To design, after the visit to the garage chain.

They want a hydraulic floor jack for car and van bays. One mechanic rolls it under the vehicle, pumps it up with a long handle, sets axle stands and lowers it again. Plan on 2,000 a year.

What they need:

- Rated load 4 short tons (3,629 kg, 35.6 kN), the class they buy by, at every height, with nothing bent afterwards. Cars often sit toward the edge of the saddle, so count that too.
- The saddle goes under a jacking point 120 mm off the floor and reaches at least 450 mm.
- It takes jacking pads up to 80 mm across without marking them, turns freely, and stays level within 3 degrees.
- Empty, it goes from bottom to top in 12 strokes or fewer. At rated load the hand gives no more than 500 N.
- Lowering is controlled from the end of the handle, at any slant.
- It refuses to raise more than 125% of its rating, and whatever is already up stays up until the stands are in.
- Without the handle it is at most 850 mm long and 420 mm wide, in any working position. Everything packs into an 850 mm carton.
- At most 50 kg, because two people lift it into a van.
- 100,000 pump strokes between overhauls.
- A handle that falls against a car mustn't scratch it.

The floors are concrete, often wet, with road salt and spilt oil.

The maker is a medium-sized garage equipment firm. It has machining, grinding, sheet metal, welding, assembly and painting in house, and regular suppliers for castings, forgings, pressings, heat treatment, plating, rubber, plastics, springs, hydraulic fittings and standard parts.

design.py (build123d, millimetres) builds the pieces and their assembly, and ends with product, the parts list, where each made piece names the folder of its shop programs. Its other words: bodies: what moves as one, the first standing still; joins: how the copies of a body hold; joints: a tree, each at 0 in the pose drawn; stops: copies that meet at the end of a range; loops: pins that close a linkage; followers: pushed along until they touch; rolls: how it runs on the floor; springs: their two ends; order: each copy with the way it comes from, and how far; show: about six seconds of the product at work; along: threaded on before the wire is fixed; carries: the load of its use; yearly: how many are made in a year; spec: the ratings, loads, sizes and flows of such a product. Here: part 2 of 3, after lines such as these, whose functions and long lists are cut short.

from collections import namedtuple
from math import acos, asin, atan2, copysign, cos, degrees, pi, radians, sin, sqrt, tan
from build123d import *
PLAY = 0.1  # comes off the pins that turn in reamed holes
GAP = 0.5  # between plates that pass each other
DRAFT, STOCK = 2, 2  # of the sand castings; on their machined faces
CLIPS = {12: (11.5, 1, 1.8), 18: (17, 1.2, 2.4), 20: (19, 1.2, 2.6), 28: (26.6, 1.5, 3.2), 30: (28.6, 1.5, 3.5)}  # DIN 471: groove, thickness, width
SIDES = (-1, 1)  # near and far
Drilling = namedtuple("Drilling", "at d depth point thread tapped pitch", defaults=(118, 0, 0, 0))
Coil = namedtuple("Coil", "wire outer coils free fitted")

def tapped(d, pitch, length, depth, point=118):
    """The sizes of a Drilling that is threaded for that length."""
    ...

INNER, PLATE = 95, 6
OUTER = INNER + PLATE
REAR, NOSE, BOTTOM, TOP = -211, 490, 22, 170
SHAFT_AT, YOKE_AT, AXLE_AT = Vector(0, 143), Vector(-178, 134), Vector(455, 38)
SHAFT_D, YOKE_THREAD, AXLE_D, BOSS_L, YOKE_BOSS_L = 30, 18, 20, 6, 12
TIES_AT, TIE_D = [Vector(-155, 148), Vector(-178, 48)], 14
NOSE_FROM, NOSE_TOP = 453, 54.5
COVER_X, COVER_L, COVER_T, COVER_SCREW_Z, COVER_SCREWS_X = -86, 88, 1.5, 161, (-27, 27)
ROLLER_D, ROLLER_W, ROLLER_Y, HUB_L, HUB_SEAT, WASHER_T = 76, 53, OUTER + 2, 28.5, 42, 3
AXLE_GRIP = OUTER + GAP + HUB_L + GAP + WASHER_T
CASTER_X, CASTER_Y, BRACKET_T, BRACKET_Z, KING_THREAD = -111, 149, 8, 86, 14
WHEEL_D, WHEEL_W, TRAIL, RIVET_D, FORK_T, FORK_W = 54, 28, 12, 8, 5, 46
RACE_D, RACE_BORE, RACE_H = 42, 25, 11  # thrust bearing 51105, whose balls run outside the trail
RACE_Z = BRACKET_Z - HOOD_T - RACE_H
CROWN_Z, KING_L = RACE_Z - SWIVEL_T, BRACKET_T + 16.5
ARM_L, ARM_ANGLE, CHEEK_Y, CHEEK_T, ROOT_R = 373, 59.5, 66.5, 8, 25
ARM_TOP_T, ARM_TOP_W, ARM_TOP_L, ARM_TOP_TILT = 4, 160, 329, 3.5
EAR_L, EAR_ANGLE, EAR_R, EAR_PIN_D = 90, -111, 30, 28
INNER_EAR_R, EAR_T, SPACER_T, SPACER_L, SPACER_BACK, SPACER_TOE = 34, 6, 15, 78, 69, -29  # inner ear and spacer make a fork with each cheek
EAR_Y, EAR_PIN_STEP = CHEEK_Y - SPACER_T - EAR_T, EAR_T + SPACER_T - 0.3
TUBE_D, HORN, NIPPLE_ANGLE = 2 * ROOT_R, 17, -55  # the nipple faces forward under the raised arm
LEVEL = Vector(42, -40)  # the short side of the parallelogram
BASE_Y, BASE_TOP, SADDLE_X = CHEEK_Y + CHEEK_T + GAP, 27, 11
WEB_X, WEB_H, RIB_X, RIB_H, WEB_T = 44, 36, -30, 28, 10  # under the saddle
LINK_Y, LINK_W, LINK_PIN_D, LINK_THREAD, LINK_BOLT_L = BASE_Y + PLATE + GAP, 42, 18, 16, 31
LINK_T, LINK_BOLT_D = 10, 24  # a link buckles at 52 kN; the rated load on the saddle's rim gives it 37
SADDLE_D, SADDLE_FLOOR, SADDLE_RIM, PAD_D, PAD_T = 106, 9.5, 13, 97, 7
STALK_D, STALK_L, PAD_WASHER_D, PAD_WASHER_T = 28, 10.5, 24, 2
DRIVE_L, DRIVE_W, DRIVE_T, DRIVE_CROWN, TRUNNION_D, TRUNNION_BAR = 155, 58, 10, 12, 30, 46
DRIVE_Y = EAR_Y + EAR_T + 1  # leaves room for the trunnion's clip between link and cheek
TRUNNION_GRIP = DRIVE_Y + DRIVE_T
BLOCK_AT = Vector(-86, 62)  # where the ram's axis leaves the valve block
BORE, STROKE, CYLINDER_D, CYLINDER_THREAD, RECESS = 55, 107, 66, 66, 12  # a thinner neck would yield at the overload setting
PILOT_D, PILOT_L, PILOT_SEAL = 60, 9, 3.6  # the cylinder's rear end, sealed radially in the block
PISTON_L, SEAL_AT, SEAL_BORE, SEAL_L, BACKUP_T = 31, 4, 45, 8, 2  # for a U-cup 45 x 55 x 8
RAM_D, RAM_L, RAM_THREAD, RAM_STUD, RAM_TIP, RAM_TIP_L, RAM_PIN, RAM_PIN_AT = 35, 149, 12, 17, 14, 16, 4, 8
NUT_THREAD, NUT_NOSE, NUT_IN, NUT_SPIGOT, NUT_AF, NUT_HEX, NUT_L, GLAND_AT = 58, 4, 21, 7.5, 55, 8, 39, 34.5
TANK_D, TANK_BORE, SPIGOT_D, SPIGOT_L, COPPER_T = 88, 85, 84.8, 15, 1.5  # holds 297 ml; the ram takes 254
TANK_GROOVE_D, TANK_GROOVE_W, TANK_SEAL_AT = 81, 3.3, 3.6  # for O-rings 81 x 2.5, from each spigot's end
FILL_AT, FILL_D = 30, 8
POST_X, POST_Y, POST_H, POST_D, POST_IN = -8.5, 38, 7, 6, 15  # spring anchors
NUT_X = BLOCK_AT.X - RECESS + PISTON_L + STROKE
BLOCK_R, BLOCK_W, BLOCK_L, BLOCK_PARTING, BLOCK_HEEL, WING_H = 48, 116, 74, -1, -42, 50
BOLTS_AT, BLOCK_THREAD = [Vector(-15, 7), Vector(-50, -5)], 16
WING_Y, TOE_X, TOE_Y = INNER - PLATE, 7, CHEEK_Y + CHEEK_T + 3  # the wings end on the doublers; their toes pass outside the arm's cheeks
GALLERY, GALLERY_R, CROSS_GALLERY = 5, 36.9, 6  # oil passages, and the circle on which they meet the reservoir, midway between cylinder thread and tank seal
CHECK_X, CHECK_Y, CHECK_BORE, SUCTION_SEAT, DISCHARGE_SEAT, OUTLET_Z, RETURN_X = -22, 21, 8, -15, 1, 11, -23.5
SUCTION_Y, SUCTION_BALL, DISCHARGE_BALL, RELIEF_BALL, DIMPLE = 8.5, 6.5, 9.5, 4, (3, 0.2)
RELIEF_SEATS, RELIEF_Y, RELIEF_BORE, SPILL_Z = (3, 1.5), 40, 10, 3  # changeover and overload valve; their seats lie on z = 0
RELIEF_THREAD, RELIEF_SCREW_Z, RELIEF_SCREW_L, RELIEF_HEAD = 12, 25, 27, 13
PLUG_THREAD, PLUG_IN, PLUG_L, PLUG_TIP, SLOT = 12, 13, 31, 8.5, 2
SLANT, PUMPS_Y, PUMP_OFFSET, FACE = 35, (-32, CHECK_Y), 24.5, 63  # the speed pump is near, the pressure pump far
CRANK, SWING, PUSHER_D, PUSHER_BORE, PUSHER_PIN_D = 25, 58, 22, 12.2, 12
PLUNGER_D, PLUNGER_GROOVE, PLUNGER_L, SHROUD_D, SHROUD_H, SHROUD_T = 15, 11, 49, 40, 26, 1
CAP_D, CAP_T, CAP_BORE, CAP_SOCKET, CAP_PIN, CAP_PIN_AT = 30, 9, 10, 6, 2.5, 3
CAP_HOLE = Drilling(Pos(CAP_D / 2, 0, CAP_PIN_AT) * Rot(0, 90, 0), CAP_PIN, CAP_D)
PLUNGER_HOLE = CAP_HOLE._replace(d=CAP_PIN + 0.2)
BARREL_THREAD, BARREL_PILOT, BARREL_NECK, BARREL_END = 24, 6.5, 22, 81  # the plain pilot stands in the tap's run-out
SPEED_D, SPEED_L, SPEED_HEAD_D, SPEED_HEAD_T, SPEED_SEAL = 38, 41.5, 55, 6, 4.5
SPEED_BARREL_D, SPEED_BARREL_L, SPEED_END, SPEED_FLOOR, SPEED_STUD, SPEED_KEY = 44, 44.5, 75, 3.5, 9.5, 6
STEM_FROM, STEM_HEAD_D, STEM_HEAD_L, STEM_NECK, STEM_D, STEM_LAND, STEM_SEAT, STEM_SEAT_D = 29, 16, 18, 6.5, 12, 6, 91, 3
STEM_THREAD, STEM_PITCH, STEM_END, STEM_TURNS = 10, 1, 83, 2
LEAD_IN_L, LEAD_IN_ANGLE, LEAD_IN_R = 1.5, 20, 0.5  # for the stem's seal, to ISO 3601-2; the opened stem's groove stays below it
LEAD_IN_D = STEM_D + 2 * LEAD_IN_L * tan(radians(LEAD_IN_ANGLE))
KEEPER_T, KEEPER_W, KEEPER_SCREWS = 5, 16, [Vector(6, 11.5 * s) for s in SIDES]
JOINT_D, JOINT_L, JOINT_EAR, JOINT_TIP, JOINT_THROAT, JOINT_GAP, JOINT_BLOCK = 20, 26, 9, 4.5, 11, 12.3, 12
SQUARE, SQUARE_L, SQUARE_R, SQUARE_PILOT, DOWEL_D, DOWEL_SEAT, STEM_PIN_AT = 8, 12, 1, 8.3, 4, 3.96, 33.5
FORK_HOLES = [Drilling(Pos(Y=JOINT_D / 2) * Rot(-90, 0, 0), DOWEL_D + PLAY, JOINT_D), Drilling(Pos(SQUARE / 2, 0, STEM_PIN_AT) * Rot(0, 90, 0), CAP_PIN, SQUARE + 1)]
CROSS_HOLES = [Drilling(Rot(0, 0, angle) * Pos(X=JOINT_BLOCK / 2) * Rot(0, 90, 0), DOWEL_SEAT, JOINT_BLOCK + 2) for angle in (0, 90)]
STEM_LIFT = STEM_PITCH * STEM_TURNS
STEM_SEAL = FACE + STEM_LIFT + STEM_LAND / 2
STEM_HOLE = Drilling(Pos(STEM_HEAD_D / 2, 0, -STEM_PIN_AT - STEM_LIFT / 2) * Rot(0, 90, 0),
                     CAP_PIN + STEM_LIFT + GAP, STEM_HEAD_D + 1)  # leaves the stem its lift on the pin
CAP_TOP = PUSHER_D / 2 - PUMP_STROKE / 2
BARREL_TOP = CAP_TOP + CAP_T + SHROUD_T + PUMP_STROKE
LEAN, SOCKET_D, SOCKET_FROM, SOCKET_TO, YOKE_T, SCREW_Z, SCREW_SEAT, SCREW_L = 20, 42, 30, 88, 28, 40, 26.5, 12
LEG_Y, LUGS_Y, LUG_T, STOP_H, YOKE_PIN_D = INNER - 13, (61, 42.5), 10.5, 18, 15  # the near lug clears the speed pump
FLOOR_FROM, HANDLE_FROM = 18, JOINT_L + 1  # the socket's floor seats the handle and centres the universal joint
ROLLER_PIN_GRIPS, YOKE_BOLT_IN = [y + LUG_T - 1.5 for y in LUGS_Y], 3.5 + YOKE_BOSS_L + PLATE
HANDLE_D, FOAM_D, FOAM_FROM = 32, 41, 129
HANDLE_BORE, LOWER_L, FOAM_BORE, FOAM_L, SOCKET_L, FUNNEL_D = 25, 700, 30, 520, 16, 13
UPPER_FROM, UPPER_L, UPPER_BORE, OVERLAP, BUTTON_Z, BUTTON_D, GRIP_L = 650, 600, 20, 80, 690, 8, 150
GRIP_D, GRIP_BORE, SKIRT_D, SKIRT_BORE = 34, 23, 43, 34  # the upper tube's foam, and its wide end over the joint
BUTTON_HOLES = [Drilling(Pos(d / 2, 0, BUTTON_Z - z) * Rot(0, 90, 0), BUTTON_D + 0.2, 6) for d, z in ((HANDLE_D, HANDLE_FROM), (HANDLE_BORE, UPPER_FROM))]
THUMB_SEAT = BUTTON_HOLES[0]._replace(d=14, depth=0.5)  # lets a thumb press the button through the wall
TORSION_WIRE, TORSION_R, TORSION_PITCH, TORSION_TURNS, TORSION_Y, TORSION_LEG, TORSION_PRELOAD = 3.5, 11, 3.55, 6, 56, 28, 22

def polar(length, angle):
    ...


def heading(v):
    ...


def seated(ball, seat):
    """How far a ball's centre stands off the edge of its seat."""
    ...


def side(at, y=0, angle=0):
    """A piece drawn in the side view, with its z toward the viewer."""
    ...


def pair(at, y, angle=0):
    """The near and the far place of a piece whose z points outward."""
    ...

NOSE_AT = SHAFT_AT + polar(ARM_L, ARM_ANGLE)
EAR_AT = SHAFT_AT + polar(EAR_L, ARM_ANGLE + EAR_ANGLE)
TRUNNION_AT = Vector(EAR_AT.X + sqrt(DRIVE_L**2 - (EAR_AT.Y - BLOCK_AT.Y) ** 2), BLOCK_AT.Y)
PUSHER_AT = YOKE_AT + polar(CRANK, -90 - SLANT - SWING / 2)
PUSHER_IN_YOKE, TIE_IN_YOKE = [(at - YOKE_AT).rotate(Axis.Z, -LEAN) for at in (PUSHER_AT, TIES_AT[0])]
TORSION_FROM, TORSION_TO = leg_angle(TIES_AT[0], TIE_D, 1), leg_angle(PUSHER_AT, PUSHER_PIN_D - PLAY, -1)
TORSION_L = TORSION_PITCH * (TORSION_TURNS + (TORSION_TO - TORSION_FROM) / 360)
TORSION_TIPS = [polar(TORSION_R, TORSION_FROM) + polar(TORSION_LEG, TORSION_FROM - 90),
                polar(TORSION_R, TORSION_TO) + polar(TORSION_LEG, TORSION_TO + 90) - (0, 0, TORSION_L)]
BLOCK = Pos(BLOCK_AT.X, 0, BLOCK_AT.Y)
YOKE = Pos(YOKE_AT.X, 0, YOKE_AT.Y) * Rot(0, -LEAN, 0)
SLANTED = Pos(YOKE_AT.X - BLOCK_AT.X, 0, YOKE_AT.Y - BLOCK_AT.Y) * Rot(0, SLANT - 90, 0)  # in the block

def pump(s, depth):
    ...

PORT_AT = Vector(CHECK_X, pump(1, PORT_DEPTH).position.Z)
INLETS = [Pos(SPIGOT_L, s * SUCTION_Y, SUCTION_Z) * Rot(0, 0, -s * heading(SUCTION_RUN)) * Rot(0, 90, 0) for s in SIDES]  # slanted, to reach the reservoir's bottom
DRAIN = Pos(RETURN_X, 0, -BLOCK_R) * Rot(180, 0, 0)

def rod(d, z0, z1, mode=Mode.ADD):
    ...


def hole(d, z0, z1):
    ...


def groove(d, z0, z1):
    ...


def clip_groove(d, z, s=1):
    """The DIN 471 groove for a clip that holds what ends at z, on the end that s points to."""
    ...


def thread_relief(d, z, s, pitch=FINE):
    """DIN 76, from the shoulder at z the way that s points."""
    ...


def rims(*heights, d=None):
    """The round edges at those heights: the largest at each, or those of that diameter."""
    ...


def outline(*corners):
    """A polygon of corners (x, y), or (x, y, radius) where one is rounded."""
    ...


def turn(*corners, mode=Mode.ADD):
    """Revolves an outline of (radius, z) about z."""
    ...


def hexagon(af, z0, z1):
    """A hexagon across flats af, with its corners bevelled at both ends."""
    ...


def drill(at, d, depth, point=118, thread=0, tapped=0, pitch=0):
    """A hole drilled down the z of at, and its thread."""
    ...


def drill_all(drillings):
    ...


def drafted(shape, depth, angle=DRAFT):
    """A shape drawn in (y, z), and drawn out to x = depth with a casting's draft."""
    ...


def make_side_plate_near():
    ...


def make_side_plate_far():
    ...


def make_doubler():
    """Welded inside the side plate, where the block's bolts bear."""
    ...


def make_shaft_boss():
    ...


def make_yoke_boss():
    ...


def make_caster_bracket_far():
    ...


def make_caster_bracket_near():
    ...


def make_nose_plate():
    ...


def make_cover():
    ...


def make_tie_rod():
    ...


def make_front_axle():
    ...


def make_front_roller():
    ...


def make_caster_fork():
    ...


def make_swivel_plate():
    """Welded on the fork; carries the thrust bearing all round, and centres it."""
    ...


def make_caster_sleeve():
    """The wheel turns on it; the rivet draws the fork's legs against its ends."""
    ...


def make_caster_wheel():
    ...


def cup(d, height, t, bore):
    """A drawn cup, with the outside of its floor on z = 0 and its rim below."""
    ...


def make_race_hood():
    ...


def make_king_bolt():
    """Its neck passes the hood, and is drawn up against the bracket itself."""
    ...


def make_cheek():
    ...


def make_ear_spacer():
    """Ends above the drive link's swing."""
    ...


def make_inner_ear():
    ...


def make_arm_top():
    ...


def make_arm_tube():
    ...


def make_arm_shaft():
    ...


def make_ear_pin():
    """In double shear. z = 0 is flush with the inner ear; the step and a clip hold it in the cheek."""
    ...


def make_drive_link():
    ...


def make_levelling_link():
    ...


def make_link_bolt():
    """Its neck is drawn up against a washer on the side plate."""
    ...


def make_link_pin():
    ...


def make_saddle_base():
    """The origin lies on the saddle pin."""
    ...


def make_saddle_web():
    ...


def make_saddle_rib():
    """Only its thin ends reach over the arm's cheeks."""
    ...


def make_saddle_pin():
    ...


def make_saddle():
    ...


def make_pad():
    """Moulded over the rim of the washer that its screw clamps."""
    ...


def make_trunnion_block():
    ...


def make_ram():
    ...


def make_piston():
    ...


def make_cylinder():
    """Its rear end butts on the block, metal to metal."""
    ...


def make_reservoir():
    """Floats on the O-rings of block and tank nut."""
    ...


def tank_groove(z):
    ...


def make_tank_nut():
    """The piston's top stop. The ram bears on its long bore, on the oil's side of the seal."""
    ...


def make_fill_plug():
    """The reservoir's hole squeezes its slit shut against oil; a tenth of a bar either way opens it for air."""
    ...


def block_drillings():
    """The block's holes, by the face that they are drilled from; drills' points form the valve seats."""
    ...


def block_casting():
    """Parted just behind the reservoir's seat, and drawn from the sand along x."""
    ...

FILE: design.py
def block_seats():
    """What the lathe takes off the front, along z: the reservoir's spigot, and the cylinder's recess."""
    outside, step, seal = SPIGOT_L + STOCK, PILOT_L - RECESS, PILOT_SEAL - RECESS
    with BuildPart() as cut:
        rod(2 * BLOCK_R, 0, outside)
        with BuildPart(mode=Mode.SUBTRACT):
            rod(SPIGOT_D, 0, SPIGOT_L)
            chamfer(rims(SPIGOT_L), 0.5)
            tank_groove(SPIGOT_L - TANK_SEAL_AT)
        rod(CYLINDER_THREAD, step, outside)
        rod(CYLINDER_THREAD + 0.5, step, step + 3)  # thread relief
        rod(PILOT_D, -RECESS, step)
        rod(PILOT_D + 4, seal - 1.6, seal + 3.2)  # O-ring 60 x 2.5 and backup ring
    return cut.part


def stem_lead_in():
    """What the mill takes off the mouth of the release valve's bore; z = 0 is the slanted face."""
    r, mouth = STEM_D / 2, LEAD_IN_D / 2
    with BuildPart() as cut:
        turn((0, 1), (mouth + 1, 1), (mouth + 1, 0), (mouth, 0, LEAD_IN_R), (r, -LEAD_IN_L, LEAD_IN_R), (r, -LEAD_IN_L - 1), (0, -LEAD_IN_L - 1))
    return cut.part


def make_valve_block():
    with BuildPart() as block:
        add(block_casting())
        split(bisect_by=Plane(SLANTED * Pos(0, 0, -FACE)), keep=Keep.BOTTOM)
        Box(4 * BLOCK_L, 2 * WING_Y, 2 * BLOCK_R, mode=Mode.INTERSECT)
        add(Rot(0, 90, 0) * block_seats(), mode=Mode.SUBTRACT)
        drill_all(block_drillings())
        add(SLANTED * Pos(Z=-FACE) * stem_lead_in(), mode=Mode.SUBTRACT)
    return block.part


def make_pump_barrel():
    """z = 0 is its end on the copper washer."""
    top = BARREL_END - BARREL_TOP
    with BuildPart() as barrel:
        rod(BARREL_THREAD - 2, 0, BARREL_PILOT)
        rod(BARREL_THREAD, BARREL_PILOT, BARREL_NECK)
        chamfer(rims(BARREL_PILOT), 0.9)
        thread_relief(BARREL_THREAD, BARREL_NECK, -1)
        hexagon(BARREL_THREAD, BARREL_NECK, top)
        hole(PLUNGER_D, 0, top)
        chamfer(rims(top, d=PLUNGER_D), 0.8)
    return barrel.part


def make_plunger():
    """z = 0 is the shoulder under its cap."""
    with BuildPart() as plunger:
        rod(PLUNGER_D - 0.04, -PLUNGER_L, 0)
        rod(CAP_BORE - PLAY, 0, CAP_SOCKET - 0.2)
        chamfer(rims(-PLUNGER_L, CAP_SOCKET - 0.2), 0.5)
        groove(PLUNGER_GROOVE, 2.5 - PLUNGER_L, 7.3 - PLUNGER_L)  # O-ring 11 x 2.5 and backup ring
        drill(*PLUNGER_HOLE)
    return plunger.part


def make_pump_cap():
    with BuildPart() as cap:
        rod(CAP_D, 0, CAP_T)
        chamfer(rims(0, CAP_T), 0.5)
        hole(CAP_BORE, 0, CAP_SOCKET)
        drill(*CAP_HOLE)
    return cap.part


def make_pump_shroud():
    return cup(SHROUD_D, SHROUD_H, SHROUD_T, PLUNGER_D + 0.3)


def make_speed_barrel():
    """z = 0 is its underside on the copper washer; a hexagon key in its port screws it in."""
    r, top = SPEED_D / 2, SPEED_BARREL_L
    with BuildPart() as barrel:
        rod(SPEED_BARREL_D, 0, top)
        rod(PLUG_THREAD, -SPEED_STUD, 0)
        chamfer(rims(-SPEED_STUD, 0, top), 0.6)
        thread_relief(PLUG_THREAD, 0, -1, 1)
        turn((0, SPEED_FLOOR), (r, SPEED_FLOOR), (r, top - 2), (r + 0.7, top), (0, top), mode=Mode.SUBTRACT)
        hole(SPEED_D + 0.4, SPEED_FLOOR, SPEED_FLOOR + 2)  # run-out for the hone
        with BuildSketch():
            RegularPolygon(SPEED_KEY / 2, 6, major_radius=False)
        extrude(amount=SPEED_STUD, both=True, mode=Mode.SUBTRACT)
    return barrel.part


def make_speed_plunger():
    """z = 0 is the spring's seat under its head."""
    with BuildPart() as plunger:
        rod(SPEED_HEAD_D, 0, SPEED_HEAD_T)
        rod(SPEED_D - PLAY, -SPEED_L, 0)
        chamfer(rims(-SPEED_L, SPEED_HEAD_T), 0.5)
        groove(SPEED_D - 5, SPEED_SEAL - SPEED_L - 2, SPEED_SEAL - SPEED_L + 2)  # O-ring 33 x 3
    return plunger.part


def make_valve_plug():
    with BuildPart() as plug:
        rod(PLUG_THREAD, -PLUG_IN, 0)
        rod(9, -PLUG_L, -PLUG_IN)
        rod(4, -PLUG_L - PLUG_TIP, -PLUG_L)  # centres the spring and limits the ball's lift
        chamfer(rims(-PLUG_IN, -PLUG_L - PLUG_TIP), 0.6)
        hexagon(17, 0, 7)
        thread_relief(PLUG_THREAD, 0, -1, 1)
    return plug.part


def make_ball_guide():
    """z = 0 is the spring's seat."""
    with BuildPart() as guide:
        rod(RELIEF_BORE - 0.5, -3, 0)
        rod(5, 0, 8)
        chamfer(rims(-3, 8), 0.5)
        drill(Pos(0, 0, -3) * Rot(180, 0, 0), *DIMPLE)
    return guide.part


def make_relief_screw():
    """Reached from above with the cover off; set under the test load, and sealed with lacquer."""
    with BuildPart() as screw:
        rod(RELIEF_BORE - 0.2, 0, RELIEF_SCREW_L)
        rod(RELIEF_THREAD, RELIEF_SCREW_L - RELIEF_HEAD, RELIEF_SCREW_L)
        chamfer(rims(0, RELIEF_SCREW_L - RELIEF_HEAD, RELIEF_SCREW_L), 0.6)
        groove(7.5, 2, 4)  # O-ring 7.5 x 1.5
        with Locations((0, 0, RELIEF_SCREW_L)):
            Box(2 * RELIEF_THREAD, SLOT, 2 * SLOT, mode=Mode.SUBTRACT)
    return screw.part


def make_release_stem():
    """z = 0 is the centre of the universal joint; the 90 degree cone stands on its seat."""
    head, shoulder, tip = STEM_FROM + STEM_HEAD_L, FACE + STEM_LIFT, STEM_SEAT + STEM_SEAT_D / 2 - 1
    with BuildPart() as stem:
        rod(STEM_HEAD_D, -head, -STEM_FROM)
        rod(STEM_NECK, -shoulder, -head)
        rod(STEM_D - PLAY, -shoulder - STEM_LAND, -shoulder)
        rod(STEM_THREAD, -STEM_END, -shoulder)
        turn((0, -shoulder), (2.5, -shoulder), (2.5, 1.5 - tip), (1, -tip), (0, -tip))
        chamfer(rims(-STEM_FROM, -head, -shoulder - STEM_LAND, -STEM_END), 0.6)
        thread_relief(STEM_THREAD, -shoulder - STEM_LAND, -1, STEM_PITCH)
        groove(9.5, -STEM_SEAL - 1, 1 - STEM_SEAL)  # O-ring 9.5 x 1.5
        square_socket(-STEM_FROM, SQUARE_L, SQUARE_L + 3)
        drill(*STEM_HOLE)
    return stem.part


def make_keeper():
    """Straddles the stem's neck, and stops it before its seal leaves the bore."""
    with BuildPart() as keeper:
        with BuildSketch():
            SlotCenterPoint((KEEPER_SCREWS[0].X, 0), KEEPER_SCREWS[1], KEEPER_W)
            SlotCenterPoint((-10, 0), (0, 0), STEM_NECK + GAP, mode=Mode.SUBTRACT)
            with Locations(KEEPER_SCREWS):
                Circle(5.5 / 2, mode=Mode.SUBTRACT)
        extrude(amount=KEEPER_T)
    return keeper.part


def square_socket(z, depth, drilled):
    drill(Pos(0, 0, z), SQUARE_PILOT, drilled)
    with Locations((0, 0, z)):
        Box(SQUARE, SQUARE, 2 * depth, mode=Mode.SUBTRACT)


def make_joint_fork():
    with BuildPart() as fork:
        rod(JOINT_D, -JOINT_TIP, JOINT_THROAT)
        Box(JOINT_EAR, JOINT_D, 4 * JOINT_THROAT, mode=Mode.INTERSECT)
        Box(JOINT_D, JOINT_GAP, 2 * JOINT_THROAT, mode=Mode.SUBTRACT)
        rod(JOINT_D, JOINT_THROAT, JOINT_L)
        with BuildSketch(Plane.XY.offset(JOINT_L)):
            RectangleRounded(SQUARE - 2 * PLAY, SQUARE - 2 * PLAY, SQUARE_R)
        extrude(amount=SQUARE_L)
        for sizes in FORK_HOLES:
            drill(*sizes)
    return fork.part


def make_joint_block():
    with BuildPart() as block:
        Box(JOINT_BLOCK, JOINT_BLOCK, 8)
        for sizes in CROSS_HOLES:
            drill(*sizes)
    return block.part

# Yoke and handle


def yoke_half(lug_y):
    """Bridge, leg and stop on the far side, with a lug that far out."""
    half, lug, leg, ridge = YOKE_T / 2, lug_y + LUG_T, INNER + STOCK - GAP, Vector(SOCKET_D / 2 - 5, 80)
    stop = TIE_IN_YOKE.Y + TIE_D / 2 / cos(radians(DRAFT)) - TIE_IN_YOKE.X * tan(radians(DRAFT))
    x, z, lug_top = PUSHER_IN_YOKE.X, PUSHER_IN_YOKE.Y, ridge.Y - (ridge.Y - 35) * (lug - ridge.X) / (leg - ridge.X) - 2
    with BuildPart() as casting:
        bridge = outline((0, SOCKET_FROM + 1), (lug_y + GAP, SOCKET_FROM - 1, 8), (lug_y + GAP, -half), (lug - GAP, -half), (lug - GAP, SOCKET_FROM - 3, 5),
                         (LEG_Y, SOCKET_FROM - 3, 5), (LEG_Y, -half), (leg, -half), (leg, 35, 10), (ridge.X, ridge.Y), (0, ridge.Y))
        add(drafted(bridge + mirror(bridge, Plane.YZ, Mode.PRIVATE), half))
        mirror(about=Plane.YZ)
        extrude(Plane.XZ * outline((-half, -half, half - 0.2), (half, -half, half - 0.2), (half, SOCKET_TO), (-half, SOCKET_TO)), -leg - 1, mode=Mode.INTERSECT)
        add(drafted(outline((LEG_Y, stop), (leg, stop), (leg, stop + STOP_H), (LEG_Y, stop + STOP_H)), TIE_IN_YOKE.X + 3))  # stops on the tie rod
        with BuildPart():  # carries the pump roller
            add(drafted(outline((lug_y, -half - 2), (lug, -half - 2), (lug, lug_top), (lug_y, lug_top + 5)), x - 13, DRAFT / 2))
            extrude(Plane.XZ * outline((0, -half - 2), (x - 12, z - 11.5, 11), (x - 12, z + 10, 11), (3 - half, lug_top + 1), (0, lug_top + 2)),
                    -leg, mode=Mode.INTERSECT)
    return casting.part

def yoke_casting():
    """Parted on x = 0, which holds the handle's axis and the pivots."""
    r, top = SOCKET_D / 2, SOCKET_TO + STOCK
    with BuildPart() as casting:
        add(yoke_half(LUGS_Y[0]))
        mirror(about=Plane.XZ, mode=Mode.REPLACE)
        add(yoke_half(LUGS_Y[1]))
        with BuildPart():  # the socket, with draft on both ends
            turn((0, FLOOR_FROM), (r - 4, FLOOR_FROM), (r + 3, HANDLE_FROM, 5), (r, SOCKET_TO - 11, 4), (r + 3.5, SOCKET_TO - 7, 3), (r + 3.5, SOCKET_TO - 2, 3),
                 (r - 1, top), (0, top))
            ends = outline((-2 * r, FLOOR_FROM), (2 * r, FLOOR_FROM), (2 * r, top), (-2 * r, top))
            add(drafted(ends, 2 * r) + drafted(ends, -2 * r), mode=Mode.INTERSECT)
        add(Pos(0, 0, SCREW_Z) * Rot(0, -90, 0) * Cone(9.5, 9, SCREW_SEAT + STOCK, align=(Align.CENTER, Align.CENTER, Align.MIN), mode=Mode.PRIVATE))
    return casting.part


def yoke_drillings():
    outer, top, screw = INNER - GAP, Pos(Z=SOCKET_TO), Pos(-SCREW_SEAT, 0, SCREW_Z) * Rot(0, -90, 0)
    holes = {"top": [Drilling(top, HANDLE_D + GAP, SOCKET_TO - HANDLE_FROM, 180), Drilling(top, JOINT_D + GAP, SOCKET_TO - FLOOR_FROM + 1, 140)],
             "back": [Drilling(screw * Pos(Z=STOCK), 22, STOCK, 180), Drilling(screw, *tapped(10, 1.5, 14, 17, 140))]}
    for leg, pin, pivot, lug_y, grip in zip(("near", "far"), pair(PUSHER_IN_YOKE, outer), pair(Vector(), outer), LUGS_Y, ROLLER_PIN_GRIPS):
        holes[leg] = [Drilling(pin, 20, outer - grip, 180),  # seat for the roller pin's clip
                      Drilling(pin, PUSHER_PIN_D, outer - lug_y + 3, 140), Drilling(pivot, YOKE_PIN_D, outer - lug_y + 3, 140)]
    return holes


def make_yoke():
    with BuildPart() as yoke:
        add(yoke_casting())
        with Locations((0, 0, SOCKET_TO)):
            Box(4 * SOCKET_D, 2 * (INNER - GAP), 2 * SOCKET_TO, align=(Align.CENTER, Align.CENTER, Align.MAX), mode=Mode.INTERSECT)
        drill_all(yoke_drillings())
    return yoke.part


def make_yoke_bolt():
    """Screws into the side plate and its boss; the plain tip is the yoke's pivot. z = 0 is under the head."""
    tip = YOKE_BOLT_IN + INNER - TORSION_Y + 1
    with BuildPart() as bolt:
        hexagon(27, 0, 10)
        rod(YOKE_THREAD, -YOKE_BOLT_IN, 0)
        rod(YOKE_PIN_D - PLAY, -tip, -YOKE_BOLT_IN)
        chamfer(rims(-YOKE_BOLT_IN, -tip), 1)
    return bolt.part


def make_pump_roller():
    ends = 1 - LUGS_Y[0], LUGS_Y[1] - 1
    with BuildPart() as roller:
        rod(PUSHER_D, *ends)
        hole(PUSHER_BORE, *ends)
        chamfer(rims(*ends), 0.5)
    return roller.part


def make_roller_pin():
    ends = -ROLLER_PIN_GRIPS[0] - 3, LEG_Y + 3  # the far end takes the handle spring's leg
    with BuildPart() as pin:
        rod(PUSHER_PIN_D - PLAY, *ends)
        chamfer(rims(*ends), 0.5)
        for s, grip in zip(SIDES, ROLLER_PIN_GRIPS):
            clip_groove(PUSHER_PIN_D, grip, s)
    return pin.part


def make_handle_spring():
    with BuildPart() as spring:  # its close coils are drawn as a ring
        rod(2 * TORSION_R + TORSION_WIRE + PLAY, (TORSION_WIRE + PLAY) / 2, -TORSION_L - (TORSION_WIRE + PLAY) / 2)
        hole(2 * TORSION_R - TORSION_WIRE - PLAY, TORSION_WIRE, -TORSION_L - TORSION_WIRE)
        for tip, way in zip(TORSION_TIPS, (TORSION_FROM + 90, TORSION_TO - 90)):
            with BuildSketch(Plane(tip, z_dir=polar(1, way))):
                Circle(TORSION_WIRE / 2)
            extrude(amount=TORSION_LEG)
    return spring.part


def make_lower_handle():
    screw = SCREW_Z - HANDLE_FROM
    with BuildPart() as tube:
        rod(HANDLE_D, 0, LOWER_L)
        hole(HANDLE_BORE, 0, LOWER_L)
        chamfer(rims(0, LOWER_L), 0.5)
        groove(2 * (SCREW_SEAT - SCREW_L - 0.3), screw - 6, screw + 6)  # for the handle screw's tip
        drill(*BUTTON_HOLES[0])
        drill(*THUMB_SEAT)
    return tube.part


def make_drive_socket():
    with BuildPart() as socket:
        rod(HANDLE_BORE - 0.4, 0, SOCKET_L)
        chamfer(rims(0, SOCKET_L), 1.5)  # takes the weld, flush with the handle's end
        square_socket(SOCKET_L, SOCKET_L, SOCKET_L)
        turn((0, 0), (FUNNEL_D / 2, 0), (0, FUNNEL_D / 2), mode=Mode.SUBTRACT)
    return socket.part


def make_upper_handle():
    with BuildPart() as tube:
        rod(HANDLE_BORE - 0.3, 0, OVERLAP)
        rod(HANDLE_BORE, OVERLAP, UPPER_L)
        hole(UPPER_BORE, 0, UPPER_L)
        chamfer(rims(0, UPPER_L), 0.5)
        drill(*BUTTON_HOLES[1])
    return tube.part


def make_bumper():
    return ring(FOAM_BORE, FOAM_D, FOAM_L)


def make_grip_sleeve():
    """Its wide end covers button and joint, and is rolled back to reach them."""
    grip, skirt = GRIP_D / 2, SKIRT_D / 2
    with BuildPart() as sleeve:
        turn((SKIRT_BORE / 2, 0), (skirt, 0), (skirt, OVERLAP + 2), (grip, OVERLAP + 12), (grip, UPPER_L), (GRIP_BORE / 2, UPPER_L),
             (GRIP_BORE / 2, OVERLAP), (SKIRT_BORE / 2, OVERLAP))
    return sleeve.part


# Coil springs, drawn as tubes of their fitted length: wire, outside, active coils, free length, fitted length

SUCTION_AT = SUCTION_SEAT + seated(SUCTION_BALL, GALLERY)
DISCHARGE_AT = DISCHARGE_SEAT + seated(DISCHARGE_BALL, CHECK_BORE)
PLUG_Z = BLOCK_R + COPPER_T
DISCHARGE_LIFT = PLUG_Z - PLUG_L - PLUG_TIP - DISCHARGE_AT - DISCHARGE_BALL / 2
RELIEF_BALLS_Z = [seated(RELIEF_BALL, seat) for seat in RELIEF_SEATS]
GUIDES_Z = [z + seated(RELIEF_BALL, DIMPLE[0]) + 3 for z in RELIEF_BALLS_Z]
SUCTION_SPRING_Z = SUCTION_AT + seated(SUCTION_BALL, 3.5)
DISCHARGE_SPRING_Z = DISCHARGE_AT + seated(DISCHARGE_BALL, 4.6)
POSTS = [BLOCK_AT + (POST_X, BLOCK_R + POST_H), TRUNNION_AT + (0, TRUNNION_BAR / 2 + POST_H)]
SPRINGS = {
    "Return spring": Coil(1.5, 12, 95, 161, (POSTS[1] - POSTS[0]).length - 7),  # its hooks lie in the anchor pins' grooves, and aren't drawn
    "Pump spring": Coil(3.4, 36, 5, 68, FACE - CAP_TOP - CAP_T - SHROUD_T),
    "Speed spring": Coil(5, SPEED_HEAD_D, 3, 83, FACE - CAP_TOP - SPEED_HEAD_T),
    "Suction spring": Coil(0.25, 4, 14, 11.5, DISCHARGE_AT - seated(DISCHARGE_BALL, 3.5) - SUCTION_SPRING_Z),  # opens at 0.06 bar
    "Discharge spring": Coil(0.45, 5.5, 7, 13.5, PLUG_Z - PLUG_L - DISCHARGE_SPRING_Z),
    "Changeover spring": Coil(0.8, 8.2, 8, 27.5, RELIEF_SCREW_Z - GUIDES_Z[0]),
    "Overload spring": Coil(1.8, 9.2, 6.5, 22.7, RELIEF_SCREW_Z - GUIDES_Z[1])}


def coil(name):
    spring = SPRINGS[name]
    return ring(spring.outer - 2 * spring.wire, spring.outer, spring.fitted)


def make_return_spring():
    return coil("Return spring")


def make_pump_spring():
    return coil("Pump spring")


def make_speed_spring():
    return coil("Speed spring")


def make_suction_spring():
    return coil("Suction spring")


def make_discharge_spring():
    return coil("Discharge spring")


def make_overload_spring():
    return coil("Overload spring")


def make_changeover_spring():
    return coil("Changeover spring")


# Bought parts


def ring(bore, d, length):
    with BuildPart() as part:
        rod(d, 0, length)
        if bore:
            hole(bore, 0, length)
    return part.part


def make_hex_bolt(d, length, af, head):
    with BuildPart() as bolt:
        hexagon(af, 0, head)
        rod(d, -length, 0)
    return bolt.part


def make_nut(d, af, height):
    with BuildPart() as nut:
        hexagon(af, 0, height)
        hole(d, 0, height)
    return nut.part


def make_screw(d, length, head_d, head, key, dome=0.4):
    """A round head with a hexagon socket, or a cross recess if it has no key."""
    with BuildPart() as screw:
        rod(d, -length, 0)
        if head:
            rod(head_d, 0, head)
            fillet(rims(head), dome)
        with BuildSketch(Plane.XY.offset(head)):
            if key:
                RegularPolygon(key / 2, 6, major_radius=False)
            else:
                Rectangle(d, 1)
                Rectangle(1, d)
        extrude(amount=-0.4 * d, mode=Mode.SUBTRACT)
    return screw.part


def make_pad_washer():
    return ring(8.4, PAD_WASHER_D, PAD_WASHER_T)


def make_clinch_nut():
    with BuildPart() as nut:
        rod(6.4, -0.9, 0)
        rod(8.7, 0, 2)
        hole(5, -0.9, 2)
    return nut.part


def split_ring(bore, d, t):
    with BuildPart() as washer:
        add(ring(bore, d, t))
        Box(d, 1, 2 * t, align=(Align.MIN, Align.CENTER, Align.CENTER), mode=Mode.SUBTRACT)
    return washer.part


def make_circlip(d):
    seat, t, width = CLIPS[d]
    with BuildPart() as clip:
        with BuildSketch(Plane.XY.offset(PLAY)):
            with Locations((0, 0.25 * width)):
                Circle(seat / 2 + 0.75 * width)
            with Locations((0, -seat / 2 - 0.4 * width)):
                RectangleRounded(3.5 * width, 1.8 * width, 0.6 * width)
                Rectangle(0.8 * width, 4 * width, mode=Mode.SUBTRACT)
            Circle(seat / 2, mode=Mode.SUBTRACT)
        extrude(amount=t)
    return clip.part


def make_o_ring(bore, cord):
    return Torus((bore + cord) / 2, cord / 2)


def make_u_cup():
    """z = 0 is at its lips, which are drawn 0.3 into piston and bore."""
    inner, outer = SEAL_BORE / 2, BORE / 2
    with BuildPart() as seal:
        turn((inner - 0.3, 0), (inner + 1.2, 0), ((inner + outer) / 2, SEAL_L / 2), (outer - 1.2, 0), (outer + 0.3, 0), (outer, SEAL_L / 2), (outer, SEAL_L),
             (inner, SEAL_L), (inner, SEAL_L / 2))
    return seal.part


def make_rivet():
    with BuildPart() as rivet:
        rod(RIVET_D, -FORK_W, 0)
        for z, s in ((0, 1), (-FORK_W, -1)):
            with BuildSketch(Plane.XZ):
                with BuildLine():
                    Polyline((0, z + s * 4.8), (0, z), (7, z))
                    RadiusArc((7, z), (0, z + s * 4.8), -s * 7.5)
                make_face()
            revolve(axis=Axis.Z)
            hole(5, z + s * 3, z + s * 5)
    return rivet.part


def make_spring_pin(d, length):
    """Lies along x; it is 0.3 to 0.6 larger until it is driven."""
    return Rot(0, 90, 0) * Pos(Z=-length / 2) * ring(0.6 * d, d + 0.08, length)


def make_anchor_pin():
    """z = 0 is the face that it is driven into."""
    with BuildPart() as pin:
        rod(POST_D, -POST_IN, POST_H + 3)
        groove(3.8, POST_H - 1.5, POST_H + 1.5)
    return pin.part


def make_nipple():
    with BuildPart() as nipple:
        rod(6, -6, 0)
        hexagon(7, 0, 3)
        turn((0, 3), (2.2, 3), (2.2, 6), (3.25, 7.5), (2, 10), (0, 10))
    return nipple.part


def make_strainer():
    with BuildPart() as strainer:
        add(ring(GALLERY - 0.4, GALLERY + 0.08, 6))  # rolled mesh, 0.3 larger until its hole squeezes it
        for angle in (0, 90):
            Box(GALLERY - 0.2, 0.2, 0.4, rotation=(0, 0, angle), align=(Align.CENTER, Align.CENTER, Align.MIN))
    return strainer.part


def make_snap_button():
    r = UPPER_BORE / 2 - 0.5
    with BuildPart() as button:
        with BuildSketch(Plane.XZ):
            with BuildLine():
                FilletPolyline((r, -6), (r, 6), (0, 45), (-r, 6), (-r, -4), radius=1.5)
            trace(line_width=0.6)
        extrude(amount=3, both=True)
        proud = HANDLE_D / 2 + GAP - r
        revolve(Plane(origin=(r, 0, 0)) * outline((0, 0), (proud, 0), (proud, BUTTON_D / 2, 2), (0, BUTTON_D / 2)), Axis.X)
    return button.part


def make_end_plug():
    head, shank = HANDLE_BORE / 2, UPPER_BORE / 2 + 0.04  # over its ribs, which the tube bends back by 0.5
    with BuildPart() as plug:
        turn((0, 4), (head, 4, 2), (head, 0), (shank, 0), (shank, -12), (shank - 2, -12), (shank - 2, 0), (0, 0))
    return plug.part


# Places

LINK_AT = SHAFT_AT + LEVEL
BASE = Pos(NOSE_AT.X, 0, NOSE_AT.Y)
SADDLE = BASE * Pos(SADDLE_X, 0, BASE_TOP)
CASTERS = [Pos(CASTER_X, s * CASTER_Y, 0) for s in SIDES]
WHEEL_AT = Vector(CASTER_X - TRAIL, WHEEL_D / 2)
RAM_X = TRUNNION_AT.X - TRUNNION_BAR / 2 - RAM_L
FLOOR_X, CUP_X = BLOCK_AT.X - RECESS, RAM_X - PISTON_L + SEAL_AT
JOINT = BLOCK * SLANTED
KEEPER = JOINT * Pos(Z=-FACE)
NIPPLE = side(SHAFT_AT, 0, ARM_ANGLE + NIPPLE_ANGLE) * Rot(0, 90, 0) * Pos(0, 0, TUBE_D / 2)
RETURNS = [side(POSTS[0], s * POST_Y, heading(POSTS[1] - POSTS[0])) * Rot(0, 90, 0) * Pos(0, 0, 3.5) for s in SIDES]


def along(x):
    return Pos(x, 0, BLOCK_AT.Y) * Rot(0, 90, 0)


def speed_pump(depth):
    return BLOCK * pump(-1, depth)


def pressure_pump(depth):
    return BLOCK * pump(1, depth)


def checks(z):
    return [BLOCK * Pos(CHECK_X, s * CHECK_Y, z) for s in SIDES]


def reliefs(*heights):
    return [BLOCK * Pos(CHECK_X, s * RELIEF_Y, z) for s, z in zip(SIDES, 2 * heights)]


def copies(places, piece):
    return [place * piece for place in places]


if __name__ == "__main__":
    assembly = Compound(children=[
        side(Vector(0, 0), -INNER) * make_side_plate_near(),  # Side plate near
        side(Vector(0, 0), INNER) * make_side_plate_far(),  # Side plate far
        *copies([side(BLOCK_AT, s * (WING_Y + PLATE / 2)) for s in SIDES], make_doubler()),  # Doubler
        *copies(pair(SHAFT_AT, OUTER), make_shaft_boss()),  # Shaft boss
        *copies(pair(YOKE_AT, OUTER), make_yoke_boss()),  # Yoke boss
        Pos(CASTER_X, -OUTER, BRACKET_Z) * make_caster_bracket_near(),  # Caster bracket near
        Pos(CASTER_X, OUTER, BRACKET_Z) * make_caster_bracket_far(),  # Caster bracket far
        Pos(NOSE_FROM, 0, NOSE_TOP - PLATE) * make_nose_plate(),  # Nose plate
        Pos(COVER_X, 0, TOP) * make_cover(),  # Cover
        *copies([p for x in COVER_SCREWS_X for p in pair(Vector(COVER_X + x, COVER_SCREW_Z), OUTER)], make_screw(5, 12, 9.5, 3.7, 0, 2)),  # Cover screw
        *copies([p * Rot(180, 0, 0) for x in COVER_SCREWS_X for p in pair(Vector(COVER_X + x, COVER_SCREW_Z), INNER - COVER_T)], make_clinch_nut()),  # Cover nut
        *copies([side(at) for at in TIES_AT], make_tie_rod()),  # Tie rod
        *copies([p for at in TIES_AT for p in pair(at, OUTER, 20)], make_hex_bolt(8, 16, 13, 5.3)),  # Tie bolt
        side(AXLE_AT) * make_front_axle(),  # Front axle
        *copies(pair(AXLE_AT, OUTER + GAP), make_front_roller()),  # Front roller
        *copies(pair(AXLE_AT, AXLE_GRIP - WASHER_T), ring(21, 37, WASHER_T)),  # Axle washer
        *copies(pair(AXLE_AT, AXLE_GRIP), make_circlip(AXLE_D)),  # Axle clip

        *copies([c * Pos(0, 0, CROWN_Z) for c in CASTERS], make_caster_fork()),  # Caster fork
        *copies([c * Pos(0, 0, CROWN_Z) for c in CASTERS], make_swivel_plate()),  # Swivel plate
        *copies(pair(WHEEL_AT, CASTER_Y), make_caster_wheel()),  # Caster wheel
        *copies(pair(WHEEL_AT, CASTER_Y), make_caster_sleeve()),  # Caster sleeve
        *copies(pair(WHEEL_AT, CASTER_Y + FORK_W / 2), make_rivet()),  # Caster rivet
        *copies([c * Pos(0, 0, RACE_Z) for c in CASTERS], ring(RACE_BORE, RACE_D, RACE_H / 2)),  # Lower race
        *copies([c * Pos(0, 0, RACE_Z + RACE_H / 2) for c in CASTERS], ring(RACE_BORE + 1, RACE_D, RACE_H / 2)),  # Upper race
        *copies([c * Pos(0, 0, BRACKET_Z) for c in CASTERS], make_race_hood()),  # Race hood
        *copies([c * Pos(0, 0, BRACKET_Z) for c in CASTERS], make_king_bolt()),  # King bolt
        *copies([c * Pos(0, 0, BRACKET_Z + BRACKET_T) for c in CASTERS], split_ring(14.2, 24.1, 2.4)),  # King washer
        *copies([c * Pos(0, 0, BRACKET_Z + BRACKET_T + 2.4) * Rot(0, 0, 20) for c in CASTERS], make_nut(14, 21, 12.8)),  # King nut
        *copies([side(SHAFT_AT, s * (CHEEK_Y + CHEEK_T / 2), ARM_ANGLE) for s in SIDES], make_cheek()),  # Cheek

        *copies([side(SHAFT_AT, s * (CHEEK_Y - SPACER_T / 2), ARM_ANGLE) for s in SIDES], make_ear_spacer()),  # Ear spacer
        *copies([side(SHAFT_AT, s * (EAR_Y + EAR_T / 2), ARM_ANGLE) for s in SIDES], make_inner_ear()),  # Inner ear
        side(SHAFT_AT, 0, ARM_ANGLE - ARM_TOP_TILT) * make_arm_top(),  # Arm top
        side(SHAFT_AT, 0, ARM_ANGLE + NIPPLE_ANGLE) * make_arm_tube(),  # Arm tube
        NIPPLE * make_nipple(),  # Grease nipple
        side(SHAFT_AT) * make_arm_shaft(),  # Arm shaft
        *copies(pair(SHAFT_AT, OUTER + BOSS_L), make_circlip(SHAFT_D)),  # Shaft clip
        *copies(pair(EAR_AT, EAR_Y), make_ear_pin()),  # Ear pin
        *copies(pair(EAR_AT, CHEEK_Y + CHEEK_T), make_circlip(EAR_PIN_D)),  # Ear clip
        *copies([side(EAR_AT, s * (DRIVE_Y + DRIVE_T / 2), heading(TRUNNION_AT - EAR_AT)) for s in SIDES], make_drive_link()),  # Drive link
        *copies([side(LINK_AT, s * (LINK_Y + LINK_T / 2), ARM_ANGLE) for s in SIDES], make_levelling_link()),  # Levelling link
        *copies(pair(LINK_AT, INNER - WASHER_T), make_link_bolt()),  # Link bolt
        *copies(pair(LINK_AT, INNER - WASHER_T), ring(17, 30, WASHER_T)),  # Link washer
        *copies(pair(LINK_AT, OUTER), split_ring(16.2, 27.4, 3.5)),  # Link spring washer
        *copies(pair(LINK_AT, OUTER + 3.5, 40), make_nut(16, 24, 14.8)),  # Link nut
        side(NOSE_AT + LEVEL) * make_link_pin(),  # Link pin
        *copies(pair(NOSE_AT + LEVEL, LINK_Y + LINK_T, 180), make_circlip(LINK_PIN_D)),  # Link clip
        BASE * make_saddle_base(),  # Saddle base
        BASE * Plane.YZ.location * Pos(0, BASE_TOP - PLATE, WEB_X) * make_saddle_web(),  # Saddle web
        BASE * Plane.YZ.location * Pos(0, BASE_TOP - PLATE, RIB_X) * make_saddle_rib(),  # Saddle rib
        side(NOSE_AT) * make_saddle_pin(),  # Saddle pin
        SADDLE * make_saddle(),  # Saddle
        SADDLE * Rot(180, 0, 0) * Pos(0, 0, PLATE + PLAY) * make_circlip(STALK_D),  # Saddle clip
        SADDLE * Pos(0, 0, SADDLE_FLOOR) * make_pad(),  # Pad
        SADDLE * Pos(0, 0, SADDLE_FLOOR) * make_pad_washer(),  # Pad washer
        SADDLE * Pos(0, 0, SADDLE_FLOOR + PAD_WASHER_T) * make_screw(8, 12, 14, 4.4, 5, 3.7),  # Pad screw
        side(TRUNNION_AT) * make_trunnion_block(),  # Trunnion block
        *copies(pair(TRUNNION_AT, TRUNNION_GRIP), make_circlip(TRUNNION_D)),  # Trunnion clip
        along(RAM_X + RAM_L + RAM_PIN_AT) * make_spring_pin(RAM_PIN, 40),  # Ram pin
        along(RAM_X) * make_ram(),  # Ram
        along(RAM_X - PISTON_L) * make_piston(),  # Piston
        along(CUP_X) * make_u_cup(),  # Piston seal
        along(CUP_X + SEAL_L) * split_ring(SEAL_BORE, BORE, BACKUP_T),  # Piston backup ring
        along(FLOOR_X) * make_cylinder(),  # Cylinder
        along(FLOOR_X + PILOT_SEAL) * make_o_ring(PILOT_D - 1, 2.5),  # Cylinder seal
        along(FLOOR_X + PILOT_SEAL + 1.7) * split_ring(PILOT_D, PILOT_D + 4, 1.5),  # Cylinder backup ring
        along(BLOCK_AT.X) * make_reservoir(),  # Reservoir
        *copies([along(BLOCK_AT.X + SPIGOT_L - TANK_SEAL_AT), along(NUT_X + NUT_IN + TANK_SEAL_AT)], make_o_ring(TANK_GROOVE_D, 2.5)),  # Tank seal
        along(NUT_X) * make_tank_nut(),  # Tank nut
        along(NUT_X + GLAND_AT) * make_o_ring(RAM_D, 3),  # Gland seal
        BLOCK * Pos(FILL_AT, 0, TANK_D / 2) * make_fill_plug(),  # Fill plug
        *copies([Pos(at.X, s * POST_Y, at.Y - POST_H) for at in POSTS for s in SIDES], make_anchor_pin()),  # Anchor pin
        *copies(RETURNS, make_return_spring()),  # Return spring
        BLOCK * make_valve_block(),  # Valve block
        *copies([p for at in BOLTS_AT for p in pair(BLOCK_AT + at, OUTER)], split_ring(16.2, 24.4, 3.5)),  # Block washer
        *copies([p for at in BOLTS_AT for p in pair(BLOCK_AT + at, OUTER + 3.5)], make_hex_bolt(16, 40, 24, 10)),  # Block bolt
        *copies([BLOCK * at * Pos(Z=-1) * Rot(180, 0, 0) for at in INLETS], make_strainer()),  # Strainer
        *copies(checks(SUCTION_AT), Sphere(SUCTION_BALL / 2)),  # Suction ball
        *copies(checks(SUCTION_SPRING_Z), make_suction_spring()),  # Suction spring
        *copies(checks(DISCHARGE_AT), Sphere(DISCHARGE_BALL / 2)),  # Discharge ball
        *copies(checks(DISCHARGE_SPRING_Z), make_discharge_spring()),  # Discharge spring
        *copies(checks(BLOCK_R), ring(12.2, 16, COPPER_T)),  # Plug washer
        *copies(checks(PLUG_Z), make_valve_plug()),  # Valve plug
        *copies(reliefs(*RELIEF_BALLS_Z), Sphere(RELIEF_BALL / 2)),  # Relief ball
        *copies(reliefs(*GUIDES_Z), make_ball_guide()),  # Ball guide
        reliefs(*GUIDES_Z)[0] * make_changeover_spring(),  # Changeover spring
        reliefs(*GUIDES_Z)[1] * make_overload_spring(),  # Overload spring
        *copies(reliefs(RELIEF_SCREW_Z), make_relief_screw()),  # Relief screw
        *copies(reliefs(RELIEF_SCREW_Z + 3), make_o_ring(7.5, 1.5)),  # Relief seal
        *copies([*pair(BLOCK_AT + PORT_AT, WING_Y - GAP), BLOCK * DRAIN], make_screw(8, 8, 0, 0, 4)),  # Gallery plug
        speed_pump(SPEED_END + COPPER_T) * ring(12.2, 16, COPPER_T),  # Speed washer
        speed_pump(SPEED_END) * make_speed_barrel(),  # Speed barrel
        speed_pump(FACE) * make_speed_spring(),  # Speed spring
        speed_pump(CAP_TOP + SPEED_HEAD_T) * make_speed_plunger(),  # Speed plunger
        speed_pump(CAP_TOP + SPEED_HEAD_T + SPEED_L - SPEED_SEAL) * make_o_ring(SPEED_D - 5, 3),  # Speed seal
        pressure_pump(BARREL_END + COPPER_T) * ring(16.2, 22, COPPER_T),  # Barrel washer
        pressure_pump(BARREL_END) * make_pump_barrel(),  # Pump barrel
        pressure_pump(CAP_TOP + CAP_T) * make_plunger(),  # Plunger
        pressure_pump(CAP_TOP + CAP_T + PLUNGER_L - 4.5) * make_o_ring(PLUNGER_GROOVE, 2.5),  # Plunger seal
        pressure_pump(CAP_TOP + CAP_T + PLUNGER_L - 5.8) * split_ring(PLUNGER_GROOVE, PLUNGER_D, 1.5),  # Plunger backup ring
        pressure_pump(FACE) * make_pump_spring(),  # Pump spring
        pressure_pump(CAP_TOP + CAP_T) * make_pump_shroud(),  # Pump shroud
        pressure_pump(CAP_TOP + CAP_T) * make_pump_cap(),  # Pump cap
        pressure_pump(CAP_TOP + CAP_T - CAP_PIN_AT) * make_spring_pin(CAP_PIN, 28),  # Cap pin
        JOINT * make_release_stem(),  # Release stem
        JOINT * Pos(0, 0, -STEM_SEAL) * make_o_ring(9.5, 1.5),  # Stem seal
        JOINT * Pos(0, 0, -STEM_PIN_AT) * make_spring_pin(CAP_PIN, STEM_HEAD_D),  # Stem pin
        KEEPER * make_keeper(),  # Keeper
        *copies([KEEPER * Pos(at.X, at.Y, KEEPER_T) for at in KEEPER_SCREWS], make_screw(5, 12, 8.5, 5, 4)),  # Keeper screw
        *copies([JOINT * Rot(180, 0, 0), YOKE * Rot(0, 0, 90)], make_joint_fork()),  # Joint fork
        YOKE * make_joint_block(),  # Joint block
        *copies([YOKE * Rot(0, 0, a) * Rot(0, 90, 0) * Pos(0, 0, DOWEL_D / 2) for a in range(0, 360, 90)], ring(0, DOWEL_D, 8)),  # Joint pin
        YOKE * make_yoke(),  # Yoke
        *copies(pair(YOKE_AT, OUTER + YOKE_BOSS_L + 3.5, 35), make_yoke_bolt()),  # Yoke bolt
        *copies(pair(YOKE_AT, OUTER + YOKE_BOSS_L), split_ring(18.2, 29.4, 3.5)),  # Yoke washer
        pair(PUSHER_AT, 0)[1] * make_pump_roller(),  # Pump roller
        pair(PUSHER_AT, 0)[1] * make_roller_pin(),  # Roller pin
        *copies([pair(PUSHER_AT, grip)[n] for n, grip in enumerate(ROLLER_PIN_GRIPS)], make_circlip(PUSHER_PIN_D)),  # Roller clip
        side(YOKE_AT, TORSION_Y) * make_handle_spring(),  # Handle spring
        YOKE * Pos(-SCREW_SEAT, 0, SCREW_Z) * Rot(0, -90, 0) * make_hex_bolt(10, SCREW_L, 16, 6.4),  # Handle screw
        YOKE * Pos(0, 0, HANDLE_FROM) * make_lower_handle(),  # Lower handle
        YOKE * Pos(0, 0, HANDLE_FROM) * make_drive_socket(),  # Drive socket
        YOKE * Pos(0, 0, FOAM_FROM) * make_bumper(),  # Bumper
        YOKE * Pos(0, 0, UPPER_FROM) * make_upper_handle(),  # Upper handle
        YOKE * Pos(0, 0, UPPER_FROM) * make_grip_sleeve(),  # Grip sleeve
        YOKE * Pos(0, 0, BUTTON_Z) * make_snap_button(),  # Snap button
        YOKE * Pos(0, 0, UPPER_FROM + UPPER_L) * make_end_plug(),  # End plug
    ])

# Materials, finishes and bought parts

BLACK, RED, ZINC, DARK = "black paint", "#d41f26 paint", "zinc steel", "blackened steel"
S355, S700, S235, DC01, IRON = "structural steel S355", "structural steel S700MC", "mild steel S235", "steel DC01", "ductile iron"
C45, ALLOY, FREE = "steel C45", "alloy steel 42CrMo4", "free-cutting steel 11SMnPb30"  # 42CrMo4 is bought toughened to 30 HRC

MADE = {
    (S355, BLACK): ["Side plate near", "Side plate far", "Shaft boss", "Yoke boss", "Caster bracket near", "Caster bracket far", "Nose plate", "Levelling link",
                    "Reservoir", "Lower handle", "Drive socket"],
    (S355, RED): ["Ear spacer", "Arm tube", "Caster fork", "Swivel plate"],
    (S700, BLACK): ["Doubler"],
    (S700, RED): ["Cheek", "Inner ear", "Arm top", "Saddle base", "Saddle web", "Saddle rib"],  # the base's is ordered for 8 mm inside bends
    (S355, ZINC): ["Upper handle", "Keeper"],
    (DC01, BLACK): ["Cover", "Pump shroud"],
    (DC01, ZINC): ["Race hood"],
    (FREE, ZINC): ["Relief screw"],
    (FREE, "steel"): ["Ball guide"],
    (C45, ZINC): ["King bolt", "Pump cap"],
    (C45, RED): ["Saddle"],
    (C45, DARK): ["Joint fork", "Joint block", "Pump roller"],
    (ALLOY, "chrome"): ["Ram", "Plunger"],
    (ALLOY, ZINC): ["Arm shaft", "Link bolt", "Yoke bolt", "Tie rod", "Valve plug", "Speed plunger"],
    (ALLOY, DARK): ["Release stem", "Front axle", "Roller pin", "Caster sleeve", "Cylinder", "Pump barrel", "Speed barrel", "Ear pin"],
    (ALLOY, RED): ["Drive link", "Trunnion block", "Link pin", "Saddle pin"],
    (IRON, RED): ["Yoke"],
    (IRON, BLACK): ["Valve block", "Caster wheel", "Tank nut"],
    (IRON, "cast iron"): ["Piston", "Front roller"],
    ("rubber NBR", "black rubber"): ["Pad", "Fill plug"],
    ("foam", "black foam"): ["Bumper", "Grip sleeve"],
    ("spring steel", DARK): [*SPRINGS, "Handle spring"]}
BOUGHT = {
    "Tie bolt": "ISO4017 M8x16", "Block bolt": "ISO4017 M16x40",  # class 10.9
    "Cover screw": "ISO7045 M5x12", "Pad screw": "ISO7380 M8x12", "Keeper screw": "ISO4762 M5x12", "Handle screw": "ISO4017 M10x12",
    "Cover nut": "CLINCH M5", "King nut": "ISO4032 M14", "Link nut": "ISO4032 M16", "Axle washer": "ISO7089 M20", "Link washer": "ISO7089 M16",
    "Caster rivet": "RIVET 8x46", "Joint pin": "ISO2338 4x8", "Suction ball": "BALL 6.5", "Discharge ball": "BALL 9.5", "Relief ball": "BALL 4",
    "Tank seal": "ORING 81x2.5", "Gland seal": "ORING 35x3", "Speed seal": "ORING 33x3", "Stem seal": "ORING 9.5x1.5", "Relief seal": "ORING 7.5x1.5"}
pieces = {name: {"folder": name.lower().replace(" ", "_"), "material": material, "finish": finish}
          for (material, finish), names in MADE.items() for name in names}
pieces |= {name: {"bought": part} for name, part in BOUGHT.items()}
for name, d in dict(Axle=AXLE_D, Shaft=SHAFT_D, Ear=EAR_PIN_D, Link=LINK_PIN_D, Saddle=STALK_D, Trunnion=TRUNNION_D, Roller=PUSHER_PIN_D).items():
    pieces[f"{name} clip"] = {"bought": f"circlip DIN 471 {d} x {CLIPS[d][1]}", "material": "spring steel", "finish": DARK, "flexible": True}
